Subject: A machine that bends a pianist's fingers, left hand

We study how trained pianists learn fast finger movements. For this we need a motor-driven exoskeleton that is worn on the back of the left hand and bends the wearer's relaxed fingers and thumb at the knuckles, each on its own. We expect to need ten a year. They are laboratory instruments in the middle price range.

Each finger must bend from straight to at least 55 degrees, and the thumb by 40. A training stroke is 50 degrees, at up to four full cycles a second. A relaxed finger resists with about 4 N where it is held, and the thumb with 8 N; allow 0.15 N m at a finger's knuckle and 0.32 N m at the thumb, without pause. Whatever the controller does, no finger may be forced past 80 degrees or more than 10 degrees backwards, and the thumb must not be driven into the palm. With the power cut, the wearer must be able to move.

Measured from the index knuckle, the others lie 22, 43 and 64 mm across, and 5 mm ahead, 2 mm behind and 7 mm behind. The middle two stand 3 mm higher. Their axes are about 13 mm under the skin. Fingers are 17 to 22 mm thick, and the holding point must shift by 15 mm along them. Thumbs vary more: allow 25 mm along the hand and 30 degrees in direction.

Everything worn, with its lead, should stay under 600 g, and nothing may stand more than 95 mm above the back of the hand, or it gets in the way at the keyboard. It is used indoors, on bare skin. Our bench controller gives 12 V at up to 6 A and 3.3 V, with a serial bus and analogue inputs; its stop button cuts the 12 V.

Our workshop mills, turns, prints plastics and works sheet metal. Moulding, casting, finishing, textiles and electronics come from regular suppliers.

# The design

## What the hand asks for

The worst finger load is 4 N at the far end of the cuff's travel, 37.5 mm from the knuckle: 4 × 37.5 = 150 N mm, the 0.15 N m of the brief. The thumb needs 0.32 N m. A stalled motor is the second load case, since a finger may jam.

The axes lie inside the hand, and the fingers are only 21 to 22 mm apart. These two facts decide the layout.

## Turning about a point inside the knuckle

| Option | Result |
|---|---|
| Hinge beside each knuckle | A cuff with its strap is about 19 mm wide. At 21 mm pitch some 2 mm is left, too little for a hinge with its arms. |
| Curved track on the hand, centred on the knuckle | At 36 mm radius its 65° end lies 33 mm ahead of the knuckle and 15 mm above its axis. That is where the cuff of a straight finger sits. |
| Double parallelogram above the hand | Needs pins and links, but nothing beside the knuckle. Chosen. |

Two base pivots stand 25 mm apart on a line that leans 26° and points at the knuckle, 36 mm beyond the lower pivot. With 36 mm arms, the output link turns about the knuckle's own axis.

The chain is 10 mm wide: 2 mm aluminium cheeks on both sides of a 6 mm gap, in which acetal bars run. At -3° the two arms lie 25 × sin 23° = 9.8 mm apart. They are 8 mm wide, so 1.8 mm stays clear.

That is also where the short bar pulls hardest: 150 / 9.8 = 15 N, or 15 / (2 × 5.8) = 1.3 MPa in its eye. With the motor stalled it is about 81 N and 7 MPa, and in the thumb, at 8°, 100 N and 8.6 MPa. Acetal can run dry on steel pins at that, so no grease comes near the skin.

## Four motors over a 64 mm row of knuckles

Motors on the forearm would take weight off the hand, but their cables would cross a moving wrist, and slack would show as a wrong finger angle. The servos therefore ride on the hand.

A servo in its cradle is 27.8 mm deep along its shaft, more than a finger's pitch, so four don't fit in one row. Index and little have theirs in front and outboard, with 22 mm rods. Middle and ring have theirs behind, with 51 mm rods. Front and rear cradles clear each other by 1.4 mm.

A 22 mm crank drives an 18 mm rocker. A 50° stroke takes 41° of crank, which saves speed and costs torque.

| Axis | Needed at the servo | Rated | Stall |
|---|---|---|---|
| Finger | 0.15 × 1.32 = 0.20 N m, at the worst end of travel | 0.33 N m | 1.0 N m |
| Thumb, direct | 0.32 N m | 0.44 N m | 1.4 N m |

Four cycles a second need 2 × 41 × 4 = 330°/s on average. A finger servo runs at 600°/s unloaded and about 480°/s at 0.20 N m. A sine-shaped stroke would peak at 518°/s, so the controller must use a flatter speed curve.

## Stops that don't trust the controller

The controller stays between -3° and 65°. Two wings on each finger's crank land on the cradle's post at -5° and 69°. The lower stop comes just before the two arms would meet, at about -7°.

The thumb's safe limit depends on the fitting. With stop seats to choose from, at 55°, 80° and 100°, a wrong pick could press the thumb into the palm. One fixed stop therefore ends the chain's travel at 55° in every fitting: a 3 mm pin, pressed into the thumb housing in the crank's way. It has still to be tried at every setting of post and slide. The 47° left cover the 40° asked for, where the palm strap allows.

## A thumb that sits differently on everyone

The thumb has the same parallelogram, on an outrigger. Its post slides 34 mm in a slotted plate, swivels 40° and is clamped by one wing nut. It tilts freely over 85°, so the thumb finds its own plane. A bought ball slide adds 30 mm, locked in 3 mm steps.

The servo sits in line with the rear pivot. It drives through a hexagonal dog in a slot, 24 mm out, so the two axes needn't match exactly. The dog carries 320 / 24 = 13 N in work.

## Holding the fingers

A smooth strap loops under each finger. A screw with a knob lifts the yoke that carries the loop, for fingers 15 to 25 mm thick. Yoke and loop slide 20 mm along a rail, and the rail swings 4.8° to either side with the finger.

## Fifty chains' worth of small pieces

At ten products a year no mould pays. Forms that wrap round servos and hands are printed; flat, accurate pieces are milled.

| Pieces | Material | Process | What it asks of the shape |
|---|---|---|---|
| Deck, shell, cradles, brackets, cranks, thumb post and housing | ASA | Filament printing | Weak across layers (about 15 MPa, 35 along), so cradles, cranks and thumb post are printed with the load along them; the thumb housing, loaded across them, gets a wide neck |
| Cheeks, links, output blocks, rails, the thumb's long bar | Aluminium 6061-T6 | Milled, anodised | Flat plates, reamed pin seats, slots to save weight |
| Other bars, rods, base links | Acetal | Milled | Bosses on the bars centre them between the cheeks |
| Thumb plate, sensor bracket | Aluminium sheet | Laser-cut; bracket bent | One thickness |
| Crank pins | Stainless steel 303 | Turned | Clip grooves |
| Cuff screws | Aluminium 6061-T6 | Turned, anodised | Clip grooves |
| Bushes of the thumb's long bar | Acetal | Turned | Reamed once they are pressed in |
| Straps, pads | Webbing, foam | Cut | Flat blanks |

The two cheeks of each output link are reamed together with the piece between them, and the three stay a set. Pins and dowels then line up without close tolerances on each piece.

Servos, dowel pins, all other screws, clips, inserts, ball slide, buckles and magnets are bought.

## One lead to the bench

Each servo has a three-core lead to a junction board at the wrist end, with its own fuse: 1.5 A, and 2 A for the thumb. Magnetic sensors read the four cranks and the thumb's tilt. One harness, 0.4 m long, runs to an end box that lies on the bench, with a 6 A fuse and the bench socket. All five stalled draw 4 × 1.1 + 1.5 = 5.9 A.

## Order of assembly, and getting back in

1. Fit the thumb plate to the deck.
2. Add the fingers in the order middle, ring, index, little: drive first, then chain, then the pin that joins rod and crank.
3. Fit shell, pad and straps.
4. Hang the thumb module, built aside, by its wing nut.
5. Fit the junction board, leads, cover and end box.

The thumb module comes off with one nut, once the cable cover is off, its leads are unplugged and a cable tie is cut. The finger brackets are screwed from below, so work on a chain means taking off the shell. Four of its screws are reached through holes in the pad, and two from the sides.

## Check against the brief

| Target | Verdict |
|---|---|
| Finger bend 55° | Met: 65° |
| Thumb bend 40° | Met with slide forward and post turned back: 47°, from 8° to the fixed stop; not shown elsewhere |
| 50° strokes, four cycles a second | To be tested; only with a flat speed curve, and the inertia isn't counted yet |
| 0.15 and 0.32 N m without pause | Met for a steady load: 0.20 of 0.33 and 0.32 of 0.44 N m at the servos; friction and the inertia of fast strokes must be added |
| No finger past 80° or 10° back | Stops at 69° and -5°; strength of the printed stops to be tested |
| Thumb kept out of the palm | Not yet met: the fixed stop at 55° has still to be tried at every setting of post and slide; where it comes too late, the pin must move |
| Free to move without power | To be tested: there is no brake, but gears of 210:1 and 320:1 must be turned back; if too stiff, they need lower ratios |
| Knuckle positions | Met: 22, 43 and 64 mm across; 5 ahead, 2 and 7 behind; middle two 3 higher; axes 13 deep |
| Fingers 17 to 22 mm thick, 15 mm shift | Met: 15 to 25 mm, and 20 mm |
| Thumb 25 mm and 30° | Met singly: 34 mm and 40°. Not together: turned 15° further inward, the slide would have to go 14 mm back to keep the centre on the knuckle, and has 3 mm, and the post 16 mm forward, which is all it has; both need more travel |
| 95 mm above the hand | Met: 84 mm, with the middle finger straight |
| Under 600 g | Missed on the present estimate: about 605 g with the leads, against a budget of 540 g |
| 12 V, 6 A | Not shown: 5.9 A leaves 0.1 A for the spread of stall currents, which must be measured and, if need be, limited |
| On bare skin | Not shown: suppliers must confirm that foam, webbing and ASA suit it |
| Middle price | Not costed; all pieces have still to be priced |

To save weight, the end box (about 14 g) lies on the bench instead of hanging from the hand. Aluminium cuff screws save 8 g against steel ones, and the slots in links and cheeks 14 g. That leaves about 580 g of pieces. The leads add some 25 g: 0.4 m of harness at about 40 g a metre, and about 10 g on the hand. At least another 10 g must go. Which pieces can give it has still to be worked out, and the whole must be weighed; the model doesn't have this saving yet. The ball slide (12 g) stays: a post turned by 15° carries the chain's centre, 54 mm ahead of it, some 14 mm off the knuckle, and the post's slot, which runs along the hand, can't bring it back.

Two more points stay open. The knuckle spacing is built into the deck, so a much larger hand needs another deck; whether any wearer has one must be asked. The thumb's cuff has most room before the palm strap with its slide forward and its post turned back; for other settings the free angle must be worked out, and the strap moved where it is under 40°. 
A stalled thumb servo would bend a long bar of acetal to about 52 MPa, close to what acetal stands. The thumb's long bar is therefore aluminium, with acetal bushes in its eyes. It sees about 65 MPa, a quarter of what it stands.

The same stall pushes the thumb's cuff, whose middle is 24.5 mm from the knuckle, with 1.4 / 0.0245 = 57 N. With the thumb swung out and its slide forward, that is up to 110 mm from the post, and twists it with 6.3 N m. Side walls of 1.8 mm would see about 42 MPa, more than the 35 MPa of the print; they are 3.2 mm thick and see about 25 MPa. If the clamp slips, the swivel's stop pin, 7 mm out, of which 6.6 mm count at the end of its swing, puts up to 955 N on 2.7 mm of printed deck, or 118 MPa: far too much. It must bear on metal instead. Bar and post don't rely on the controller to cut a stall.

I hold back the release until the weight is under 600 g, the thumb's slide and post have the travel they need, the swivel's stop pin bears on metal, and trials show that the thumb's stop suits every setting of post and slide, that the printed stops and the thumb post with its clamp hold a stalled servo, and that the wearer can move with the power cut.

design.py (build123d, millimetres) builds the pieces and their assembly, and ends with product, the parts list, where each made piece names the folder of its shop programs. Its other words: bodies: what moves as one, the first standing still; joins: how the copies of a body hold; joints: a tree, each at 0 in the pose drawn; flexible: thin and springy; stops: copies that meet at the end of a range; loops: pins that close a linkage; springs: their two ends; cables: drawn only; order: each copy with the way it comes from, and how far; show: about six seconds of the product at work; stands: false if it is held, hung or bolted down; yearly: how many are made in a year; spec: the ratings, loads, sizes and flows of such a product; drives: what moves each axis; tools: tool points with their payload; tolerances: datums, sizes and fits that matter, by piece. Part 1 of 4:

FILE: design.py
"""Five-digit hand exoskeleton for passive finger training, left hand.

X points to the fingertips, Y to the little finger, Z out of the back of the hand. Each digit has a
double parallelogram that turns its cuff about a point inside the knuckle, and a servo of its own.
"""
from collections import defaultdict
from math import acos, asin, atan2, cos, degrees, hypot, radians, sin, tan

from build123d import *


# ---------------------------------------------------------------- fits
PIN, PIN_SEAT, PIN_BORE, ROD_EYE = 2, 1.98, 2.03, 2.05  # a pin, its reamed press seat, its reamed running bore, and a rod's drilled one
SHORT_PIN_L, HOUSING_PIN_L = 6, 20  # a grooved pin goes into a drilled hole of its own size, as ISO 8740 asks
BUSH_SEAT, BUSH_D, BUSH_L = 3.5, 3.56, 5.9  # knurled, and pressed flush into a crank
BAR_BUSH_SEAT, BAR_BUSH_D = 4, 4.04  # acetal, reamed to the running bore once pressed into the thumb's long bar
M2, M2_CLEAR, M2_SINK, M2_BORE = 2, 2.2, 4.5, 4.4  # thread, clearance hole, ISO 10642 countersink, counterbore
M2_MEDIUM = 2.4  # ISO 273 medium clearance hole, for a wide pattern in a printed wall
SMALL_SINK, FORMING_PILOT = 3.9, 1.6  # ISO 7046 countersink; pilot of a 2 mm thread-forming screw
INSERT_D, INSERT_L, LONG_INSERT_L = 3, 3, 4  # M2 heat-set inserts: the hole, which their knurls stand proud of, and their lengths
PILOT, PILOT_L, TAPPING_CLEAR = 1.7, 6.5, 2.4  # for 2.2 thread-forming screws
PEG_D, PEG_H = 3, 1.5  # locating pegs
EDGE, PIN_CHAMFER, THREAD_CHAMFER = 0.3, 0.2, 0.5  # on machined edges, turned pins and threads
PLAY = 0.2  # a side, round printed faces
CLIP_GROOVE, CLIP_T, GROOVE_W = 1.5, 0.4, 0.5  # DIN 6799 1.5
DOG_GROOVE, DOG_CLIP_T, DOG_GROOVE_W = 1.9, 0.5, 0.6  # DIN 6799 1.9

# ---------------------------------------------------------------- the double parallelogram
SPAN, ARM, LEAN = 25, 36, 26  # base pivots apart, length of the arms, lean of the base line
LINK_R, CHEEK_T, GAP = 4, 2, 6
BAR_R, BAR_T = 3.5, 5
BOSS_D, BOSS_W = 5, 5.8  # round each eye of a bar; they centre it between its cheeks
CHAIN_HALF = GAP / 2 + CHEEK_T
ROCKER, ROCKER_LEAN = 18, 32  # the rod's pin on the upper cheek
CHEEK_SPACER, LINK_SPACER, SPACER_D = (-5.5, 25), (0, ARM / 2), 4  # a sleeve at each sets the gap when the cheeks are pressed home
OUTPUT_X, OUTPUT_R = 8, 3  # the row of screws and dowels in the output cheek
OUTPUT_SCREWS = [(OUTPUT_X, 12), (OUTPUT_X, -7.5)]
OUTPUT_DOWELS = [(OUTPUT_X, 8), (OUTPUT_X, -3.5)]  # reamed through both cheeks and the block or arm, screwed together; the three stay a set
BLOCK_TOP, BLOCK_FOOT = OUTPUT_SCREWS[0][1] + OUTPUT_R, OUTPUT_SCREWS[1][1] - OUTPUT_R
BLOCK_BACK = 4.5
BLOCK_HOLLOW, BLOCK_HOLLOW_D = (7.7, 2.2), 3.5  # between the dowels
SLOT_R, UPPER_SLOTS, OUTPUT_SLOTS = 2, [((0, 7), (0, 29))], [((2, 7), (1, 19))]  # they save weight, clear of pins and bosses
LINK_SLOTS = [((0, 6), (0, 12)), ((0, 24), (0, 30)), ((0, 42), (0, 55))]
BASE_PINS, BASE_PIN_R = [(-18.5, 18.5), (-9.5, 0.5)], 2.5
PIVOT_Z = 6  # lower base pivot above its seat
STRAIGHT, BENT = -3, 65  # the controller's limits for a knuckle
STROKE, THUMB_STROKE = 50, 40  # in training

# ---------------------------------------------------------------- finger drives
CRANK, CRANK_HUB_R, CRANK_ROOT_R, CRANK_TIP_R, CRANK_T = 22, 8.5, 7, 4, 3
SHORT_ROD, LONG_ROD, ROD_LEAD = 22, 51, 2  # a motor's axis lies ROD_LEAD less than its rod behind the upper pivot
CRANK_MID, CRANK_SWING = -5, 30  # hard stops on the cradle, at knuckle angles of -5 and 69; the links would meet at -7 and 79
WING_FROM, WING_TO, WING_TOP = 3, 7.5, 1.5  # the crank's two wings, which land on those stops
CRANK_NOTCH, CRANK_NOTCH_R = (6.4, 8.9), 2.2  # way for a driver to the servo's top screw
CRANK_PIN_HEAD, CRANK_PIN_HEAD_T, CRANK_PIN_D, CRANK_PIN_END = 4, 0.8, 1.99, 0.8
SERVO_W, SERVO_TOP, SERVO_FOOT, SERVO_D, SERVO_R = 20, 9.5, 24.5, 23, 3
HORN_D, HORN_T, HORN_PCD, HORN_PILOT, SERVO_SHAFT = 16, 3, 12, 5, 6
SERVO_HOLES = [(x, y) for y in (-22.5, 7.5) for x in (-8, 8)]  # 16 x 30, in both faces of the case
SOCKET_AT, PLUG, PLUG_GRIP = (-12, -19), (6, 8, 4), 0.04  # along the case and below the horn; the plug's size
SERVO_TORQUES = {"Servo": (0.33, 1.0), "Thumb servo": (0.44, 1.4)}  # N m, rated and at stall; the thumb's has no rod to gear it down
HORN_FACE = GAP / 2 + CRANK_T  # from the chain's middle
WALL, SERVO_WALL = 1.1, 1.8  # round a servo, and under its screws
CRADLE_HALF = SERVO_W / 2 + PLAY + WALL
CRADLE_IN = HORN_FACE + HORN_T - SERVO_WALL
CRADLE_OUT = 35
ROOF_END = -8  # the cradle's roof ends bluntly over the open side, since a print can't start on a feather edge
RIM, RIB_DEPTH, RIB_UP, RIB_ACROSS, RIB_BOSS = 2.2, 1.8, 3.4, 2, 9
FOOT_AT, FOOT_R, FOOT_H, FOOT_L = (13.5, -22), 3.2, 9, 9
CRADLE_SCREWS, CRADLE_PEGS = [FOOT_AT, (-6, -14)], [(4, -28), (0, -3)]
FLOOR_WINDOWS = {(3, -17.5): (11, 14.5), (-4.5, -24.5): (9, 12.5)}  # place: size
BRACKET_W, BRACKET_BACK, BRACKET_TOE, BRACKET_H, BRACKET_CROWN = 14, -21.8, -5, 29.5, -17.6
BRACKET_HEEL, BRACKET_HEEL_H = -24.5, 3
BRACKET_SCREWS, BRACKET_PEGS = [(-14.5, -3.7), (-14.5, 3.7)], [(-8.5, 0), (-21, 0)]  # the screws stand midway between heel and toe
MAGNET_D, MAGNET_T, STUB_D, SENSOR_GAP = 4, 2, 6.5, 2.5
SENSOR_W, SENSOR_TAIL, SENSOR_T, SENSOR_FACE = 13, 18, 1, 5
SENSOR_HOLES = [(-3.5, -6.5), (3.5, -6.5)]
SENSOR_POST_W, SENSOR_POST_T, SENSOR_POST_DROP, SENSOR_POST_HEAD = 11.6, 6.2, 3.6, 7

# name: lower base pivot's x and y, rise of its seat, knuckle angle as worn, side of its motor, rod
FINGERS = {
    "index": (0, 0, 0, 0, -1, SHORT_ROD),
    "middle": (5, 22, 3, 15, -1, LONG_ROD),
    "ring": (-2, 43, 3, 50, 1, LONG_ROD),
    "little": (-7, 64, 0, 52, 1, SHORT_ROD),
}

# ---------------------------------------------------------------- rail and cuff, from the output's lower pivot
RAIL_W, RAIL_T, RAIL_NOSE, RAIL_TOP = 8, 3.5, 41.5, BLOCK_FOOT - 0.05
RAIL_PIVOT, RAIL_SLOT = 3, 3.1
SHOULDER_L, SHOULDER_SEAT = 4, 0.4  # of the rail's pivot screw
SPREAD_PIN_X, SPREAD_HOLE, SPREAD_PIN_IN, SPREAD_SEAT = 4.2, 2.7, 3, 4  # stop of the sideways swing
SADDLE_SCREWS, SPINE_W = [12.5, 42.5], 4
SADDLE_W, SADDLE_TOP_W, SADDLE_BACK, SADDLE_NOSE = 16, 11.5, 8, 39
SADDLE_WALL, SADDLE_ROOF = 1.2, 1.8
SADDLE_TOP, SADDLE_SHOULDER, SADDLE_FOOT, SADDLE_CROWN, FINGER_R = -11, -15.5, -27, -24.5, 10
CUFF_X, CUFF_TRAVEL = 25.5, (-8, 12)
SHOE_BACK, SHOE_FRONT, SHOE_W, SHOE_T, SHOE_BORE, SHOE_FORK = 13.5, 6.5, 7.8, 4, 3, 5  # runs under the rail and keeps the cuff screw upright
SHOE_PLAY, TRACK_Y = 0.05, 3.1  # under the rail and over the clip; the two ribs that it slides on
YOKE_L, YOKE_W, YOKE_T, YOKE_TOP, YOKE_SLOT_Y, YOKE_SLOT_W = 12.4, 18, 4, 3, 7.2, 1.7
CUFF_THREAD, CUFF_PITCH, CUFF_THREAD_L, DOG_D = 4, 0.7, 24, 2.95
CUFF_INSERT_D, CUFF_INSERT_SEAT, CUFF_INSERT_L, CUFF_FLANGE, CUFF_FLANGE_T = 5.4, 5.3, 5, 7.5, 0.6
KNOB_D, KNOB_T, KNOB_TOP, KNOB_CHAMFER = 12, 4, 14.3, 0.4
STRAP_W, STRAP_T, STRAP_LOOP_Z, STRAP_GRIP = 9.5, 1, -37, 0.15  # smooth, coated webbing, which doesn't stretch
STRAP_LAP = (-35, -18)  # its ends are sewn together on the far flank

# ---------------------------------------------------------------- deck, shell and straps, from the deck's top
DECK_Z, DECK_T, BROW_CHAMFER = 112, 5, 3
SKIN, DECK_RIM, DECK_RIB, DECK_BOSS, SHELL_SKIN = 1.4, 1.8, 1.4, 3.5, 1.2
DECK_RIB_X, DECK_RIB_Y, DECK_SILL, DECK_BEAM, SHELL_RIBS = -44, 32, -90, 10, [-50, -26]
WING_POCKETS, SEAT_RIM = {(-37.5, 87.5): (23, 22), (-26, -24.5): (16, 20)}, 2.8  # place: size
SHELL_VENT, SHELL_VENT_X, SHELL_VENT_PITCH, SHELL_VENT_Y = (18, 5), [-61, -38, -14], 7.2, 16.6  # two fields of four in each bay, under the pad
DECK_REAR, SHELL_REAR, SHELL_NEAR, SHELL_FAR, SHELL_FOOT, SHELL_CROWN = -92, -74, -12, 74, -13, -7
SHELL_MID = (SHELL_NEAR + SHELL_FAR) / 2
DECK_BROW = [(-1, SHELL_FAR), (9, 22), (8, SHELL_NEAR)]  # the front edge follows the knuckles
SHELL_SCREWS, SHELL_WEB, SHELL_BOSS = [(-68, -5), (-2, -5), (-68, 67), (-5, 67)], 2, 8.6
PAD_T, PAD_FROM, PAD_TO, PAD_ARC, PAD_HOLE = 3, -73, -2, 31, 6
CORNER_BACK, CORNER_FRONT, CORNER_W, CORNER_CHAMFER = -12, 10, 11.5, 0.5
CORNER_SET_BACK = 10  # the far block follows the knuckles, so that the palm strap lies behind the little finger's
CORNER_SCREW_X, CORNER_SCREW_Z, HANGER_X, CORNER_Z, CORNER_BORE, CORNER_WEB = 0, -8, 6, -6.5, 6, 2
CORNER_SLOT_Y, CORNER_SLOT, CORNER_WINDOW, CORNER_ROOF, CORNER_PIN = 8, (-7, 3.2), 6, 2, (3.5, -10)
CORNER_POCKET, CORNER_POCKET_X = (6, 8.5), -7.5
TONGUE_T, TONGUE_R, TONGUE_L, TONGUE_LEAN, RIVET_D = 0.91, 4.5, 11.5, 9, 3
WEB_W, WEB_T, WRIST_X, WRIST_Z, WRIST_R = 10, 1, -66, -52, 26
PALM_ROUNDS = [(-22, 8), ((12, -34), 11), (-22, 14)]  # height and radius at each flank; the lowest round between them
WRIST_SCREW_Z, RIVET_TAIL = -9, 4.5
TAIL_L, TAIL_TURN = 36, 48
BUCKLE, BUCKLE_BAR = (14, 18, 5), 3
PLATE_T, STUD_Y, PLATE_SLOT, PLATE_SLOT_W = 1.9, -38, (-87, -43), 4.5
PLATE_OUTLINE = [((-40, -42), 4), ((-39, -33), 3), ((-49, -18), 3), ((-84, -17), 3), ((-104, -42), 4)]
PLATE_SCREWS = [(-49, -22), (-70, -20), (-92, -32)]
RECESS_PLAY, RECESS_RIM_END = 1, -26  # round the plate's outer corners; the rim behind the plate ends while it is still a full wall
COVER_FROM, COVER_TO, COVER_H, COVER_R, COVER_T, COVER_FRONT = 4, 61, 29, 9, 1.5, -74.5
COVER_TONGUE, COVER_TONGUE_W, COVER_RIB, COVER_RIB_FOOT, COVER_SCREWS = -46, 7, 5, 16, [9, 56]
COVER_MID = (COVER_FROM + COVER_TO) / 2
BOARD_T, JUNCTION, JUNCTION_X, JUNCTION_Z = 1.6, (60, 17), -83, 2.2
JUNCTION_HOLES = [(-14.5, 5.2), (14.5, 5.2)]
DIGITS, SOCKET_PITCH, SOCKET_H, SERVO_SOCKET_H = ["thumb", *FINGERS], 9, 5, 8
SERVO_SOCKETS = {name: ((k - 2) * SOCKET_PITCH, -5.7) for k, name in enumerate(DIGITS)}
SENSOR_SOCKETS = {name: (u, -0.3) for name, (u, _) in SERVO_SOCKETS.items()}
POWER_SOCKET, SIGNAL_SOCKET = (25.6, 0), (0, 5.4)
HARNESS_D, TRUNK_D, TRUNK_SLEEVE_D, LEAD_D, SENSOR_LEAD_D = 9, 5.5, 7, 2.2, 2
TIE_W, TIE_T, TIE_HEAD = 2.5, 1, (4.5, 4.5, 3.5)
HARNESS_TIE, TRUNK_TIE, TIE_BRIDGE, TIE_SADDLE_L = (-87.5, 66, 10), (-82, -8, 2.5), 1.2, 6  # top of each tie's saddle
BOX, BOX_WALL, BOX_R, BOX_AT = (32, 19, 60), 1.3, 3, (-83, 490)  # it lies on the bench, with its socket's end there
BOX_SCREWS, BOX_BOSS = [(x, z) for x in (-12.6, 12.6) for z in (20, 53)], 4.6
INLET, INLET_Z, INLET_STAND, INLET_HOLES = (20, 42), 23, 4.5, [(-6.8, -1), (6.8, -1)]
INLET_MOUTH, INLET_ROW, INLET_PEG, LATCH_WAY = 20, -12, 3, (6, 8)  # for a Molex Micro-Fit 3.0 header, 2 x 5
INLET_PEGS = [(x, INLET_ROW - 4.32) for x in (-3.85, 3.85)]

# ---------------------------------------------------------------- thumb module
STUD_X, POST_TRAVEL, POST_YAW, STUD_D, STUD_L, STUD_IN = -69, (-18, 16), 44, 4, 25, 13
STUD_PLATE, POST_ROOF = (8.6, 13, 4), 8.5  # the stud pulls this plate against the post's roof
STOP_PIN, STOP_PIN_L, STOP_PIN_IN, SWIVEL_PIN_R, DECK_SLOT_W = 3, 10, 7.3, 7, 7.8  # stop of the swivel
POST_L, POST_W, POST_WALL, POST_SIDE, TILT_Z, TILT, TILT_RANGE = 24, 17, 1.8, 3.2, -42, 40, (-30, 55)  # the side walls take the twist of a stalled servo
HEEL_L, HEEL_DROP = 21, 13  # stop of the tilt
TILT_PIN, TILT_PIN_L, TILT_BUSH, TILT_BUSH_L, TILT_FLANGE, TILT_FLANGE_T = 3, 32, 4.5, 5, 7.5, 0.75
TILT_PIN_SEAT, TILT_PIN_BORE, TILT_BORE_L, LUG_R = 2.98, 3.03, 4.7, 9
LUG_X = POST_L / 2 + TILT_FLANGE_T + 0.1
LUG_SCREWS, LUG_THREAD_L = [(-3, -11.5), (3, -11.5)], 4.5
CARRIER_W, CARRIER_TOP, CARRIER_T, CARRIER_REAR, CARRIER_CAP_T, CARRIER_LUG_H = 12, -9, 5, -66.5, 2, 4.5
CARRIER_STEP_X, CARRIER_STEP = -50, 2
CARRIER_R = 2.5  # in its inside corners
CARRIER_POCKETS, CARRIER_POCKET_W, CARRIER_POCKET_DEPTH = [(-48, -12), (-6, 4.5)], 8.4, 3.8
BRACKET_T, BRACKET_BEND_R, BRACKET_STEP_Z, BRACKET_TOP_Z, BRACKET_REACH = 1.9, 2, 14, 35, -23
BRACKET_HOLES, TILT_BRACKET_W = [(0, 31), (0, 24)], 14
SLIDE_FROM, SLIDE_TO, SLIDE_H, SLIDE_WALL, RUNNER_W, RUNNER_FROM, RUNNER_TO = -62, 18, 4.2, 1.2, 7, -66, 3
SLIDE_SCREWS, RUNNER_SCREWS, THUMB_TRAVEL = [-56, -9, 7.5], [-6.5, -64], (-3, 27)
LOCK_X, LOCK_L, LOCK_PITCH, LOCK_DEPTH, LOCK_EAR = -62, 8, 3, 3.5, 8  # the lock screw's end enters one of a row of holes in the carrier
THUMB_X, THUMB_DROP, THUMB_BASE_BACK, THUMB_BASE_REAR = 18, 24, 4.3, -72
THUMB_BASE_FRONT, GUARD_T, GUARD_H = 8.5, 3, 10  # the guard covers the slide's front end
THUMB_ANGLE, THUMB_STOP = 11, 55  # the chain as worn, and where a fixed pin stops its crank, to keep the thumb out of the palm
THUMB_LIMITS = (8, THUMB_STOP)
FULL_SPAN_FITTING = {"post.turn": -18, "tilt": -10, "thumb slide": THUMB_TRAVEL[1]}  # here the cuff has most room before the palm strap
THUMB_STOP_Y, STOP_RIB_R, STOP_RIB_ENDS, STOP_RIB_Z = 14.5, 4, (-36, -15.5), (10, 16.2)
CROSS_SCREW_X = -SPAN / 2  # its head and nut stop the long links 5 degrees past the straight end of the span
THUMB_SCREWS, CAP_R, CAP_T, CAP_SINK = [12, 24], 4.5, 3, 0.6
THUMB_HORN, THUMB_HUB_FACE, THUMB_ARM_FACE = 9.5, 6.9, 5.5
DRIVE_DOG_AF, DRIVE_DOG_L, DRIVE_SLOT_L = 4, 4, 7  # the rocker's dog lies in a slot of the crank, so that servo and pivot needn't be in line
HOUSING_FROM, HOUSING_TO, HOUSING_NEAR, HOUSING_FAR, HOUSING_OUT, HOUSING_IN = -74, -44, -13, 20, 8.2, 4
HOUSING_PIN_X, THUMB_TIE_X, SLEEVE_WINDOW = -53, -60, (22, 13)
NECK_X, NECK_R = -60, 6  # the neck flares from here to the whole width of the servo's sleeve
CAP_RELIEF_R = 8  # the housing's corner, which the thumb cap clears at the straight stop
THUMB_AXIS, THUMB_R, LINER_T, CUFF_FROM, CUFF_TO, FLANGE_T = (-38, -2), 11.5, 1.5, 17, 32, 2.2
CUFF_WEB = [((8, -10), 5.5), ((11.5, 7), 2), ((4, 11.5), 2), ((-6, -11.5), 2)]
CLASP_PIVOT, CLASP_NOSE, CLASP_HEEL, CLASP_LIFT, CLASP_BORE = (17.5, -5), (15.75, -3.6), (17.3, -9.5), 23, 2.1
SPRING_WIRE, SPRING_D, SPRING_L, SPRING_LEG = 0.8, 3.6, 5.2, 5.5  # 27 N mm as fitted: 2.3 N at the lever's tip
THUMB_TAIL, CUFF_RIM, CUFF_DISH = (34, 28), 1.3, 0.8

BOTTOM = (Align.CENTER, Align.CENTER, Align.MIN)
TOP = (Align.CENTER, Align.CENTER, Align.MAX)
UPRIGHT, FLIP = Rot(90, 0, 0), Rot(180, 0, 0)


# ================================================================ plane geometry
def polar(length, angle):
    """A point in a chain's plane; the angle counts from upright toward the fingertips."""
    return Vector(length * sin(radians(angle)), length * cos(radians(angle)))


UPPER_PIVOT, KNUCKLE = polar(SPAN, -LEAN), polar(-ARM, -LEAN)
ROD_PIN = polar(ROCKER, -ROCKER_LEAN)
AXIS_Z = PIVOT_Z + UPPER_PIVOT.Y
UPPER_PINS = [(0, 0), (0, ARM), (ROD_PIN.X, ROD_PIN.Y), CHEEK_SPACER]
LONG_PINS = [(0, 0), LINK_SPACER, (0, ARM), (0, ARM + SPAN)]
THUMB_LINK_PINS = [p for p in LONG_PINS if p != LINK_SPACER]
OUTPUT_PINS = [(0, 0), (0, SPAN), *OUTPUT_DOWELS]
SHELL_R = ((SHELL_FAR - SHELL_MID) ** 2 + (SHELL_CROWN - SHELL_FOOT) ** 2) / (2 * (SHELL_CROWN - SHELL_FOOT))
CARRIER_FOOT = CARRIER_TOP - CARRIER_T
REAR_LUG_FACE = BRACKET_REACH - BRACKET_T + SENSOR_GAP


def motor_axis(rod):
    return UPPER_PIVOT - Vector(rod - ROD_LEAD, 0)


def crank_angle(rod, knuckle):
    """The crank's lean that goes with a knuckle angle."""
    to_pin = UPPER_PIVOT + polar(ROCKER, knuckle - ROCKER_LEAN) - motor_axis(rod)
    reach = to_pin.length
    return degrees(atan2(to_pin.X, to_pin.Y) - acos((CRANK**2 + reach**2 - rod**2) / (2 * CRANK * reach)))


def tangents(rounds):
    """Start, end and heading of the straight runs between rounds (centre, radius); a positive radius turns left."""
    runs = []
    for (a, ra), (b, rb) in zip(rounds, rounds[1:]):
        a, b = Vector(a), Vector(b)
        heading = atan2((b - a).Y, (b - a).X) - asin((rb - ra) / (b - a).length)
        right = Vector(sin(heading), -cos(heading))
        runs.append((a + right * ra, b + right * rb, degrees(heading)))
    return runs


def turn(radius, before, after):
    """Degrees turned on a round between two headings."""
    return (after - before) % 360 if radius > 0 else -((before - after) % 360)


def rim_arc(centre, radius, before, after):
    headings = [radians(before + turn(radius, before, after) * k / 2) for k in range(3)]
    return [Vector(centre) + Vector(sin(h), -cos(h)) * radius for h in headings]


def wrapped(*rounds):
    """The outline drawn tight round circles that are listed anticlockwise."""
    runs = tangents([*rounds, rounds[0]])
    with BuildSketch() as outline:
        with BuildLine():
            for (centre, radius), before, after in zip(rounds, runs[-1:] + runs, runs):
                Line(after[0], after[1])
                ThreePointArc(*rim_arc(centre, radius, before[2], after[2]))
        make_face()
    return outline.sketch


def band(path, thickness):
    """The edge view of a strip whose middle runs from path's first point, over its rounds, to its last."""
    runs = tangents(path)
    with BuildSketch() as edge_view:
        with BuildLine():
            ends = []
            for side in (thickness / 2, -thickness / 2):
                shifts = [Vector(sin(radians(h)), -cos(radians(h))) * side for _, _, h in runs]
                for (start, end, _), shift in zip(runs, shifts):
                    Line(start + shift, end + shift)
                for (centre, radius), before, after in zip(path[1:], runs, runs[1:]):
                    ThreePointArc(*rim_arc(centre, radius + side, before[2], after[2]))
                ends.append((runs[0][0] + shifts[0], runs[-1][1] + shifts[-1]))
            for a, b in zip(*ends):
                Line(a, b)
        make_face()
    return edge_view.sketch


def flat_edges(part):
    """The edges of a flat piece's two faces."""
    groups = part.edges().group_by(Axis.Z)
    return groups[0] + groups[-1]


# ================================================================ chain pieces: flat in XY, centred on z = 0
def link_plate(rounds, thickness, holes, bosses=(), slots=()):
    """A plate drawn round its pivots, with chamfered edges; holes maps a diameter to its places."""
    with BuildPart() as plate:
        extrude(wrapped(*rounds), amount=thickness / 2, both=True)
        for start, end in slots:
            extrude(wrapped((start, SLOT_R), (end, SLOT_R)), amount=thickness, both=True, mode=Mode.SUBTRACT)
        chamfer(flat_edges(plate), EDGE)
        for boss in bosses:
            with Locations(boss):
                Cylinder(BOSS_D / 2, BOSS_W)
        for diameter, points in holes.items():
            with Locations(*points):
                Hole(diameter / 2)
    return plate.part


def make_upper_cheek():
    return link_plate([(p, LINK_R) for p in UPPER_PINS[:3]], CHEEK_T, {PIN_SEAT: UPPER_PINS}, slots=UPPER_SLOTS)


LINK_OUTLINE = [(LONG_PINS[0], LINK_R), (LONG_PINS[-1], LINK_R)]


def make_long_link():
    return link_plate(LINK_OUTLINE, CHEEK_T, {PIN_SEAT: LONG_PINS}, slots=LINK_SLOTS)


def make_thumb_link():
    return link_plate(LINK_OUTLINE, CHEEK_T, {PIN_SEAT: THUMB_LINK_PINS, M2_CLEAR: [LINK_SPACER]})


OUTPUT_OUTLINE = [((0, 0), LINK_R), (OUTPUT_SCREWS[1], OUTPUT_R), (OUTPUT_SCREWS[0], OUTPUT_R), ((0, SPAN), LINK_R)]


def make_output_cheek():
    return link_plate(OUTPUT_OUTLINE, CHEEK_T, {PIN_SEAT: OUTPUT_PINS, M2_CLEAR: OUTPUT_SCREWS}, slots=OUTPUT_SLOTS)


def make_tapped_cheek():
    return link_plate(OUTPUT_OUTLINE, CHEEK_T, {PIN_SEAT: OUTPUT_PINS, M2: OUTPUT_SCREWS}, slots=OUTPUT_SLOTS)


def make_thumb_cheek():
    holes = {PIN_SEAT: UPPER_PINS[:2], M2_CLEAR: [(0, y) for y in THUMB_SCREWS]}
    return link_plate([(p, LINK_R) for p in UPPER_PINS[:2]], CHEEK_T, holes)


def black_bar(eyes, bore, bosses=()):
    """Acetal, which runs dry on the steel pins."""
    return link_plate([(eyes[0], BAR_R), (eyes[-1], BAR_R)], BAR_T, {bore: eyes}, bosses)


LONG_BAR_EYES, SHORT_BAR_EYES = [(0, 0), (0, ARM), (0, ARM + SPAN)], [(0, 0), (0, ARM)]


def make_long_bar():
    return black_bar(LONG_BAR_EYES, PIN_BORE, bosses=LONG_BAR_EYES)


def make_thumb_bar():
    """Aluminium, to stand a stalled servo; its bushes stand proud and centre it, as bosses do on the other bars."""
    return link_plate([(LONG_BAR_EYES[0], BAR_R), (LONG_BAR_EYES[-1], BAR_R)], BAR_T, {BAR_BUSH_SEAT: LONG_BAR_EYES})


def make_bar_bush():
    with BuildPart() as bush:
        Cylinder(BAR_BUSH_D / 2, BOSS_W)
        chamfer(flat_edges(bush), PIN_CHAMFER)
        Hole(PIN_BORE / 2)
    return bush.part


def make_short_bar():
    return black_bar(SHORT_BAR_EYES, PIN_BORE, bosses=SHORT_BAR_EYES)


def make_short_rod():  # a rod has no bosses: it floats sideways on its pins, and takes up where the cradle stands
    return black_bar([(0, 0), (0, SHORT_ROD)], ROD_EYE)


def make_long_rod():
    return black_bar([(0, 0), (0, LONG_ROD)], ROD_EYE)


BASE_EYES = [(0, 0), (UPPER_PIVOT.X, UPPER_PIVOT.Y)]
BASE_OUTLINE = [*[(p, BAR_R) for p in BASE_EYES], *[(p, BASE_PIN_R) for p in BASE_PINS]]


def make_base_link():
    return link_plate(BASE_OUTLINE, BAR_T, {PIN_BORE: BASE_EYES, PIN: BASE_PINS}, BASE_EYES)


def make_pivot_bush():
    with BuildPart() as bush:
        Cylinder(BUSH_D / 2, BUSH_L)
        chamfer(flat_edges(bush), EDGE)
        Hole(PIN_BORE / 2)
    return bush.part


def output_block_side():
    front, heel = OUTPUT_X + OUTPUT_R, GAP / 2
    with BuildSketch() as side:
        with BuildLine():
            Polyline((0, -BLOCK_BACK), (-heel, -BLOCK_BACK), (-heel, BLOCK_FOOT), (OUTPUT_X, BLOCK_FOOT))
            RadiusArc((OUTPUT_X, BLOCK_FOOT), (front, BLOCK_FOOT + OUTPUT_R), -OUTPUT_R)
            Line((front, BLOCK_FOOT + OUTPUT_R), (front, BLOCK_TOP - OUTPUT_R))
            RadiusArc((front, BLOCK_TOP - OUTPUT_R), (OUTPUT_X, BLOCK_TOP), -OUTPUT_R)
            Polyline((OUTPUT_X, BLOCK_TOP), (BLOCK_BACK, BLOCK_TOP), (BLOCK_BACK, 0))
            RadiusArc((BLOCK_BACK, 0), (0, -BLOCK_BACK), BLOCK_BACK)
        make_face()
    return side.face()


def make_output_block():
    heel = GAP / 2
    with BuildPart() as block:
        extrude(output_block_side(), amount=GAP / 2, both=True)
        with BuildSketch(Plane.XZ):  # the heel is round about the rail's pivot
            Rectangle(heel, GAP, align=(Align.MAX, Align.CENTER))
            Circle(heel, mode=Mode.SUBTRACT)
            Circle(M2 / 2)
        extrude(amount=-BLOCK_FOOT, mode=Mode.SUBTRACT)
        with Locations(Plane.XZ.offset(-BLOCK_FOOT)), Locations((SPREAD_PIN_X, 0)):
            Cylinder(PIN_SEAT / 2, SPREAD_SEAT, align=TOP, mode=Mode.SUBTRACT)
        with Locations(Plane.XZ.offset(-BLOCK_FOOT)):
            Cylinder(RAIL_PIVOT / 2, SHOULDER_SEAT, align=TOP, mode=Mode.SUBTRACT)
        with Locations(*OUTPUT_DOWELS):
            Hole(PIN_SEAT / 2)
        with Locations(*OUTPUT_SCREWS):
            Hole(M2_CLEAR / 2)
        with Locations(BLOCK_HOLLOW):
            Hole(BLOCK_HOLLOW_D / 2)
    return block.part


def make_chain_bracket():
    with BuildPart() as bracket:
        with BuildSketch(Plane.XZ):
            Polygon((BRACKET_HEEL, 0), (BRACKET_TOE, 0), (BRACKET_TOE, PIVOT_Z - 2), (BRACKET_CROWN, BRACKET_H), (BRACKET_BACK, BRACKET_H),
                    (BRACKET_BACK, 2 * BRACKET_HEEL_H), (BRACKET_HEEL, BRACKET_HEEL_H), align=None)
        extrude(amount=BRACKET_W / 2, both=True)
        chamfer(bracket.edges().filter_by(lambda e: abs(abs(e.center().Y) - BRACKET_W / 2) < 0.01 and e.center().Z > 0.01), 0.5)
        pivots = Plane.XZ.shift_origin((0, 0, PIVOT_Z))
        fork = wrapped(*[(p, r + PLAY) for p, r in BASE_OUTLINE])
        extrude(pivots * fork, amount=(BAR_T + PLAY) / 2, both=True, mode=Mode.SUBTRACT)
        with BuildSketch(Plane.XZ):  # cored from the wrist side
            Polygon((BRACKET_BACK, 7), (-15.5, 7), (-20.5, 17), (BRACKET_BACK, 17), align=None)
        extrude(amount=BRACKET_W / 2 - 2, both=True, mode=Mode.SUBTRACT)
        with Locations(pivots), Locations(*BASE_PINS):
            Hole(PIN / 2)
        with Locations(*BRACKET_SCREWS):
            Cylinder(INSERT_D / 2, LONG_INSERT_L + 1, align=BOTTOM, mode=Mode.SUBTRACT)
        with Locations(*BRACKET_PEGS):
            Cylinder((PEG_D + PLAY) / 2, PEG_H + PLAY, align=BOTTOM, mode=Mode.SUBTRACT)
    return bracket.part


# ================================================================ finger drives
CRADLE_HOLES = [(x, y) for x, y in SERVO_HOLES if y < 0 or x > 0]  # the fourth lies in the horn's way


def cradle_foot():
    with BuildSketch() as foot:
        with Locations((FOOT_AT[0] + FOOT_R, FOOT_AT[1] + FOOT_R)):
            RectangleRounded(FOOT_L, FOOT_L, FOOT_R, align=Align.MAX)
    return foot.sketch


def make_cradle():
    """Holds a servo that slides in from the wrist side; the origin is on the deck, under the crank."""
    height, floor = AXIS_Z + SERVO_TOP + PLAY + WALL, AXIS_Z - SERVO_FOOT - PLAY
    corner = SERVO_R + PLAY + WALL
    with BuildPart() as cradle:
        with BuildSketch(Plane.XZ.offset(CRADLE_IN)) as side:
            Rectangle(2 * CRADLE_HALF, height, align=(Align.CENTER, Align.MIN))
            fillet(side.vertices().group_by(Axis.Y)[-1], corner)
        extrude(amount=CRADLE_OUT - CRADLE_IN)
        fillet(cradle.edges().group_by(Axis.Y)[0].filter_by(lambda e: e.center().Z > 0.01), 0.6)
        with BuildSketch(Plane.XZ.offset(CRADLE_OUT)) as recess:
            with Locations((0, RIM / 2)):
                Rectangle(2 * (CRADLE_HALF - RIM), height - 1.5 * RIM, align=(Align.CENTER, Align.MIN))
            fillet(recess.vertices().group_by(Axis.Y)[-1], corner - RIM)
            with Locations((0, AXIS_Z)):
                Rectangle(RIB_UP, 2 * height, mode=Mode.SUBTRACT)
                Rectangle(2 * CRADLE_HALF, RIB_ACROSS, mode=Mode.SUBTRACT)
        extrude(amount=-RIB_DEPTH, mode=Mode.SUBTRACT)
        with Locations(Plane.XZ.offset(CRADLE_OUT - RIB_DEPTH)), Locations((0, AXIS_Z)):
            Cylinder(RIB_BOSS / 2, RIB_DEPTH + 1, align=BOTTOM)
        fillet(cradle.edges().group_by(Axis.Y)[0], 0.6)
        extrude(cradle_foot(), amount=FOOT_H)
        with Locations((0, -CRADLE_IN)):  # sensor post; the crank's wings land on its head
            Box(SENSOR_POST_W, CRADLE_IN + SENSOR_FACE, floor, align=(Align.CENTER, Align.MIN, Align.MIN))
        with BuildSketch(Plane.XZ.offset(-SENSOR_FACE)):
            Rectangle(SENSOR_POST_W, AXIS_Z - SENSOR_POST_HEAD, align=(Align.CENTER, Align.MIN))
            with Locations(Pos(0, AXIS_Z) * Rot(0, 0, -CRANK_MID) * Pos(0, -SENSOR_POST_DROP)):
                lip, neck = -SENSOR_POST_HEAD / 3, SENSOR_POST_W / 2 - 1.5
                Polygon((-WING_TO, 0), (-WING_TO, lip), (-neck, -SENSOR_POST_HEAD), (neck, -SENSOR_POST_HEAD), (WING_TO, lip), (WING_TO, 0), align=None)
        extrude(amount=SENSOR_POST_T)
        with BuildSketch(Plane.XZ.offset(-SENSOR_FACE)):  # windows in post and floor
            with Locations((0, floor + 7.5)):
                SlotOverall(14, SENSOR_POST_W - 4, rotation=90)
        extrude(amount=SENSOR_POST_T, mode=Mode.SUBTRACT)
        with BuildSketch():
            for place, size in FLOOR_WINDOWS.items():
                with Locations(place):
                    RectangleRounded(*size, 2)
        extrude(amount=floor + SERVO_R, mode=Mode.SUBTRACT)
        with BuildSketch(Plane.XZ.offset(CRADLE_IN + SERVO_WALL)) as room:
            with Locations((SERVO_W / 2 + PLAY, floor)):
                Rectangle(2 * SERVO_W, SERVO_TOP + SERVO_FOOT + 2 * PLAY, align=(Align.MAX, Align.MIN))
            fillet(room.vertices(), SERVO_R)
            with Locations((ROOF_END, AXIS_Z)):
                Rectangle(SERVO_W, height, align=(Align.MAX, Align.MIN))
        extrude(amount=SERVO_D + PLAY, mode=Mode.SUBTRACT)
        with BuildSketch(Plane.XZ.offset(CRADLE_IN)):  # way for the horn
            with Locations((-CRADLE_HALF / 2, AXIS_Z)):
                SlotCenterToCenter(CRADLE_HALF, HORN_D + 4 * PLAY)
        extrude(amount=SERVO_WALL, mode=Mode.SUBTRACT)
        with Locations(*[Location((x, -CRADLE_IN, AXIS_Z + y), (-90, 0, 0)) for x, y in CRADLE_HOLES]):
            CounterSinkHole(M2_MEDIUM / 2, SMALL_SINK / 2, depth=SERVO_WALL, counter_sink_angle=90)
        with BuildSketch(Plane.XZ.offset(-SENSOR_FACE)):
            with Locations(*[(x, AXIS_Z + y) for x, y in SENSOR_HOLES]):
                Circle(PILOT / 2)
        extrude(amount=SENSOR_POST_T, mode=Mode.SUBTRACT)
        with Locations(*CRADLE_SCREWS):
            Cylinder(INSERT_D / 2, INSERT_L + 1.5, align=BOTTOM, mode=Mode.SUBTRACT)
        with Locations(FOOT_AT):
            Cylinder(M2_CLEAR / 2, FOOT_H, align=BOTTOM, mode=Mode.SUBTRACT)
        with Locations(*CRADLE_PEGS):
            Cylinder((PEG_D + PLAY) / 2, PEG_H + PLAY, align=BOTTOM, mode=Mode.SUBTRACT)
    return cradle.part


def make_far_cradle():
    with BuildPart() as cradle:
        add(make_cradle())
        mirror(about=Plane.XZ, mode=Mode.REPLACE)
    return cradle.part


HORN_HOLES = [(0, -HORN_PCD / 2), (0, HORN_PCD / 2), (-HORN_PCD / 2, 0), (HORN_PCD / 2, 0)]
HORN_SCREWS = HORN_HOLES[:2]
STUB_TOP = HORN_FACE + SENSOR_FACE - SENSOR_GAP


def make_crank():
    """Stands on the horn's face, with a stub that carries the angle sensor's magnet."""
    with BuildPart() as crank:
        extrude(wrapped(((0, 0), CRANK_ROOT_R), ((0, CRANK), CRANK_TIP_R)), amount=CRANK_T)
        Cylinder(CRANK_HUB_R, CRANK_T, align=BOTTOM)
        with Locations((0, CRANK, CRANK_T)):  # boss for the crank pin's bush
            Cylinder(CRANK_TIP_R, BUSH_L, align=TOP)
            Hole(BUSH_SEAT / 2)
        with Locations(*[(s * CRANK_NOTCH[0], CRANK_NOTCH[1]) for s in (-1, 1)]):
            Hole(CRANK_NOTCH_R)
        with BuildSketch():
            with Locations(Rot(0, 0, CRANK_SWING)):
                Polygon((0, -WING_TOP), (WING_FROM, -SENSOR_POST_DROP), (WING_TO, -SENSOR_POST_DROP), (WING_TO, WING_TOP), (0, WING_TOP), align=None)
            mirror(about=Plane.YZ)
            Circle(STUB_D / 2)
        extrude(amount=STUB_TOP)
        with Locations((0, 0, STUB_TOP)):
            Cylinder((MAGNET_D + PLAY) / 2, MAGNET_T, align=TOP, mode=Mode.SUBTRACT)
        Cylinder((HORN_PILOT + PLAY) / 2, 1 + PLAY, align=BOTTOM, mode=Mode.SUBTRACT)
        with Locations(*HORN_SCREWS):
            Hole(M2_CLEAR / 2)
    return crank.part


CRANK_PIN_GRIP = GAP + BUSH_L


def make_crank_pin():
    with BuildPart() as pin:
        Cylinder(CRANK_PIN_HEAD / 2, CRANK_PIN_HEAD_T, align=BOTTOM)
        Cylinder(CRANK_PIN_D / 2, CRANK_PIN_GRIP + GROOVE_W + CRANK_PIN_END, align=TOP)
        chamfer(flat_edges(pin), PIN_CHAMFER)
        with BuildSketch(Plane.XY.offset(-CRANK_PIN_GRIP)):
            Circle(CRANK_PIN_D)
            Circle(CLIP_GROOVE / 2, mode=Mode.SUBTRACT)
        extrude(amount=-GROOVE_W, mode=Mode.SUBTRACT)
    return pin.part


def make_sensor_board():
    with BuildPart() as board:
        with BuildSketch():
            Circle(SENSOR_W / 2)
            Rectangle(SENSOR_W, SENSOR_TAIL, align=(Align.CENTER, Align.MAX))
            with Locations(*SENSOR_HOLES):
                Circle(TAPPING_CLEAR / 2, mode=Mode.SUBTRACT)
        extrude(amount=SENSOR_T)
    return board.part


# ================================================================ rail and cuff: X along the finger, Z up
SLOT_ENDS = (CUFF_X + CUFF_TRAVEL[0], CUFF_X + CUFF_TRAVEL[1])


def make_finger_rail():
    with BuildPart() as rail:
        extrude(wrapped(((0, 0), RAIL_W / 2), ((RAIL_NOSE, 0), RAIL_W / 2)), amount=-RAIL_T)
        chamfer(flat_edges(rail), EDGE)
        with BuildSketch():
            with Locations((sum(SLOT_ENDS) / 2, 0)):
                SlotCenterToCenter(SLOT_ENDS[1] - SLOT_ENDS[0], RAIL_SLOT)
        extrude(amount=-RAIL_T, mode=Mode.SUBTRACT)
        Hole(RAIL_PIVOT / 2)
        with Locations((SPREAD_PIN_X, 0)):
            Hole(SPREAD_HOLE / 2)
        with Locations(*[(x, 0) for x in SADDLE_SCREWS]):
            CounterSinkHole(M2_CLEAR / 2, SMALL_SINK / 2, counter_sink_angle=90)
    return rail.part


def saddle_spines():  # they take the screws, and the rail lies on them
    with BuildSketch() as spines:
        with Locations((SADDLE_SCREWS[0] - SPINE_W, 0), (SADDLE_SCREWS[1] + SPINE_W, 0)):
            SlotCenterToCenter(2 * SPINE_W, SPINE_W)
    return spines.sketch


def saddle_core():
    core_top, spines = RAIL_TOP - RAIL_T - SADDLE_ROOF, saddle_spines()
    with BuildPart() as core:
        with BuildSketch(Plane.XY.offset(core_top)):
            with Locations((SADDLE_NOSE, 0)):
                Circle(SADDLE_W / 2 - SADDLE_WALL)
                Rectangle(SADDLE_NOSE - SADDLE_BACK - SADDLE_WALL, SADDLE_W - 2 * SADDLE_WALL, align=(Align.MAX, Align.CENTER))
            with GridLocations(0, 2 * TRACK_Y, 1, 2):
                Rectangle(4 * SADDLE_NOSE, SADDLE_WALL, mode=Mode.SUBTRACT)
            add(spines, mode=Mode.SUBTRACT)
        extrude(amount=SADDLE_CROWN + 0.5 - core_top)
        with Locations(Plane.YZ), Locations((0, SADDLE_CROWN - FINGER_R)):
            Cylinder(FINGER_R + SADDLE_WALL, 4 * SADDLE_NOSE, mode=Mode.SUBTRACT)
    return core.part


def make_saddle():
    seat, core, spines = RAIL_TOP - RAIL_T, saddle_core(), saddle_spines()
    with BuildPart() as saddle:
        for z, width in ((SADDLE_SHOULDER, SADDLE_W), (SADDLE_TOP, SADDLE_TOP_W)):
            with BuildSketch(Plane.XY.offset(z)):
                with Locations((SADDLE_NOSE + (SADDLE_W - width) / 3, 0)):
                    Circle(width / 2)
                    Rectangle(SADDLE_NOSE + (SADDLE_W - width) / 3 - SADDLE_BACK, width, align=(Align.MAX, Align.CENTER))
        loft(ruled=True)
        extrude(saddle.faces().sort_by(Axis.Z)[0], amount=SADDLE_SHOULDER - SADDLE_FOOT)
        fillet(saddle.edges().group_by(Axis.Z)[0], 1)
        with BuildSketch(Plane.YZ):  # hollow for the back of the finger
            with Locations((0, SADDLE_CROWN - FINGER_R)):
                Circle(FINGER_R)
        extrude(amount=2 * SADDLE_NOSE, mode=Mode.SUBTRACT)
        with BuildSketch(Plane.XY.offset(seat)):
            with Locations((RAIL_NOSE / 2, 0)):
                SlotCenterToCenter(RAIL_NOSE, RAIL_W + PLAY)
        extrude(amount=RAIL_T, mode=Mode.SUBTRACT)
        with BuildSketch(Plane.XY.offset(seat)):  # channel for the shoe
            Rectangle(SLOT_ENDS[1] + SHOE_FRONT + PLAY, RAIL_W + PLAY, align=(Align.MIN, Align.CENTER))
            add(spines, mode=Mode.SUBTRACT)
        extrude(amount=-SHOE_PLAY - SHOE_T - PLAY, mode=Mode.SUBTRACT)
        add(core, mode=Mode.SUBTRACT)
        with Locations(*[(x, 0, seat) for x in SADDLE_SCREWS]):
            Cylinder(FORMING_PILOT / 2, 7.5, align=TOP, mode=Mode.SUBTRACT)
    return saddle.part


def make_cuff_shoe():  # forked at both ends, to pass the saddle's spines
    with BuildPart() as shoe:
        with BuildSketch():
            with Locations((SHOE_FRONT, 0)):
                RectangleRounded(SHOE_BACK + SHOE_FRONT, SHOE_W, 0.5, align=(Align.MAX, Align.CENTER))
            with GridLocations(2 * SHOE_FORK + SHOE_BACK, 0, 2, 1):
                SlotCenterToCenter(SHOE_BACK, SPINE_W + 2 * PLAY, mode=Mode.SUBTRACT)
        extrude(amount=-SHOE_T)
        Hole(SHOE_BORE / 2)
    return shoe.part


def make_yoke():
    with BuildPart() as yoke:
        with BuildSketch():
            RectangleRounded(YOKE_L, YOKE_W, 1.5)
        extrude(amount=-YOKE_T)
        chamfer(flat_edges(yoke), EDGE)
        with BuildSketch():
            with GridLocations(0, 2 * YOKE_SLOT_Y, 1, 2):
                Rectangle(STRAP_W + 2 * PLAY, YOKE_SLOT_W)
            Circle(CUFF_INSERT_SEAT / 2)
        extrude(amount=-YOKE_T, mode=Mode.SUBTRACT)
        fillet(yoke.edges().filter_by(Axis.X).group_by(Axis.Z)[-1].filter_by(lambda e: abs(e.center().Y) < YOKE_SLOT_Y), STRAP_T)
    return yoke.part


STRAP_TOP = YOKE_TOP + STRAP_T


def finger_strap_path():
    """One turn, unbroken over the yoke, where the insert's flange holds it; the flanks grip the saddle."""
    bend, half, flare = 1.5 * STRAP_T, (SADDLE_W + STRAP_T) / 2 - STRAP_GRIP, 5
    crown, corner, outside = STRAP_TOP - STRAP_T / 2 - bend, YOKE_SLOT_Y - PLAY - bend, half + STRAP_T + 0.05
    return [((outside, STRAP_LAP[0]), 0), ((outside - flare, SADDLE_SHOULDER), flare), ((corner, crown), bend), ((-corner, crown), bend),
            ((flare - half, SADDLE_SHOULDER), flare), ((0, STRAP_LOOP_Z), half), ((half, STRAP_LAP[1]), 0)]


def make_finger_strap():
    with BuildPart() as strap:
        extrude(Plane.YZ * band(finger_strap_path(), STRAP_T), amount=STRAP_W / 2, both=True)
        with Locations((0, 0, YOKE_TOP)):
            Cylinder(CUFF_INSERT_D / 2, 3 * STRAP_T, align=BOTTOM, mode=Mode.SUBTRACT)
    return strap.part


CUFF_SCREW_L, DOG_L = KNOB_TOP - RAIL_TOP, RAIL_T + SHOE_T + 2 * SHOE_PLAY


def make_cuff_screw():
    """Its shoulder bears on the rail and its dog is captive in the shoe, so that turning it lifts the yoke."""
    with BuildPart() as screw:
        Cylinder(CUFF_THREAD / 2, CUFF_SCREW_L, align=BOTTOM)
        chamfer(screw.edges().sort_by(Axis.Z)[-1], THREAD_CHAMFER)
        Cylinder(DOG_D / 2, DOG_L + DOG_GROOVE_W + CRANK_PIN_END, align=TOP)
        chamfer(screw.edges().sort_by(Axis.Z)[0], PIN_CHAMFER)
        with BuildSketch(Plane.XY.offset(-DOG_L)):
            Circle(DOG_D)
            Circle(DOG_GROOVE / 2, mode=Mode.SUBTRACT)
        extrude(amount=-DOG_GROOVE_W, mode=Mode.SUBTRACT)
    return screw.part


def make_cuff_knob():
    with BuildPart() as knob:
        Cylinder(KNOB_D / 2, KNOB_T, align=TOP)
        chamfer(flat_edges(knob), KNOB_CHAMFER)
        Hole(CUFF_THREAD / 2)
    return knob.part


# ================================================================ deck
def seats(name):
    """Where a finger's bracket and cradle stand: the screws, the pegs and the seat's height."""
    x, y, rise, _, side, rod = FINGERS[name]
    back = x + motor_axis(rod).X
    screws = [(x + u, y + v) for u, v in BRACKET_SCREWS] + [(back + u, y - side * v) for u, v in CRADLE_SCREWS]
    pegs = [(x + u, y + v) for u, v in BRACKET_PEGS] + [(back + u, y - side * v) for u, v in CRADLE_PEGS]
    return screws, pegs, rise


DECK_GRIP = 2.9  # deck left under a screw's head
JUNCTION_POSTS = [(JUNCTION_X - v, COVER_MID + u) for u, v in JUNCTION_HOLES]
CORNERS = [(0, SHELL_NEAR, 1), (-CORNER_SET_BACK, SHELL_FAR, -1)]  # each block's x, the shell's flank, and the way in along Y
HANGERS_APART = SHELL_FAR - SHELL_NEAR + 2 * CORNER_SLOT_Y
PALM_YAW = degrees(atan2(CORNER_SET_BACK, HANGERS_APART))


def flank(corner, x, out, z, yaw=0):
    """A frame beside the shell, with Y up and Z away from the hand."""
    _, y, side = corner
    return Pos(x, y - side * out, z) * Rot(0, 0, 90 - 90 * side + yaw) * UPRIGHT


def hanger(corner):
    """The frame in which a tongue of the palm strap hangs."""
    return flank(corner, corner[0] + HANGER_X, CORNER_SLOT_Y, CORNER_Z, PALM_YAW)


HANGER_HEAD = CORNER_W - CORNER_SLOT_Y - PLAY


def corner_block(corner):
    """The part of the deck that reaches down beside the shell and holds one end of the palm strap."""
    x, y, side = corner
    middle, height = y - side * CORNER_W / 2, -SHELL_FOOT
    with BuildPart() as block:
        with Locations((x + CORNER_BACK, middle)):
            Box(CORNER_FRONT - CORNER_BACK, CORNER_W, height, align=(Align.MIN, Align.CENTER, Align.MAX))
        outer = block.edges().filter_by(Axis.X).group_by(lambda e: side * e.center().Y)[0]
        chamfer(block.edges().group_by(Axis.X)[-1] + outer, CORNER_CHAMFER)
        with Locations((x + CORNER_POCKET_X, middle, SHELL_FOOT)):
            Box(*CORNER_POCKET, height - DECK_T, align=BOTTOM, mode=Mode.SUBTRACT)
        with Locations(hanger(corner)):
            roof = -CORNER_Z - CORNER_ROOF
            with Locations((side * sum(CORNER_SLOT) / 2, roof)):  # slot for the tongue, and its window in the nose
                Box(CORNER_SLOT[1] - CORNER_SLOT[0], height, TONGUE_T + PLAY, align=(Align.CENTER, Align.MAX, Align.CENTER), mode=Mode.SUBTRACT)
            with Locations((side * CORNER_SLOT[1], roof)):
                Box(CORNER_WINDOW, CORNER_WINDOW, TONGUE_T + PLAY, align=(Align.CENTER, Align.MAX, Align.CENTER), mode=Mode.SUBTRACT)
            with Locations((0, 0, HANGER_HEAD)):
                CounterSinkHole(M2_CLEAR / 2, SMALL_SINK / 2, depth=HANGER_HEAD, counter_sink_angle=90)
            Cylinder(FORMING_PILOT / 2, CORNER_W, align=TOP, mode=Mode.SUBTRACT)  # right through
        with Locations(flank(corner, x + CORNER_SCREW_X, CORNER_W, CORNER_SCREW_Z)):
            CounterBoreHole(TAPPING_CLEAR / 2, CORNER_BORE / 2, CORNER_W - CORNER_WEB)
        with Locations(Plane.YZ.offset(x + CORNER_FRONT)), Locations((y - side * CORNER_PIN[0], CORNER_PIN[1])):
            Cylinder(PIN / 2, SHORT_PIN_L, align=TOP, mode=Mode.SUBTRACT)
    return block.part

def deck_cells():
    """The pockets in the deck's underside: four above the hand, and one under each outboard cradle."""
    with BuildSketch() as cells:
        with Locations((DECK_SILL, SHELL_MID)):
            RectangleRounded(DECK_BROW[0][0] - BROW_CHAMFER - DECK_SILL, SHELL_FAR - SHELL_NEAR - 2 * DECK_RIM, 3, align=(Align.MIN, Align.CENTER))
        with Locations((DECK_RIB_X, DECK_RIB_Y)):
            Rectangle(DECK_RIB, 2 * SHELL_FAR, mode=Mode.SUBTRACT)
            Rectangle(-2 * DECK_REAR, DECK_RIB, mode=Mode.SUBTRACT)
        for place, size in WING_POCKETS.items():
            with Locations(place):
                RectangleRounded(*size, 3)
        with Locations(*[p for name in FINGERS for p in seats(name)[0]], *SHELL_SCREWS, *JUNCTION_POSTS):
            Circle(DECK_BOSS, mode=Mode.SUBTRACT)
        with Locations(*[(DECK_REAR, y) for y in (*COVER_SCREWS, HARNESS_TIE[1])]):
            SlotCenterToCenter(2 * PILOT_L - 2, 2 * DECK_BOSS - 1, mode=Mode.SUBTRACT)
        with Locations(*[(x + BRACKET_HEEL, y) for x, y, *_ in FINGERS.values()]):  # each chain bracket stands on the deck's full depth
            Rectangle(-2 * BRACKET_HEEL, DECK_BEAM, align=(Align.MIN, Align.CENTER), mode=Mode.SUBTRACT)
    return cells.sketch
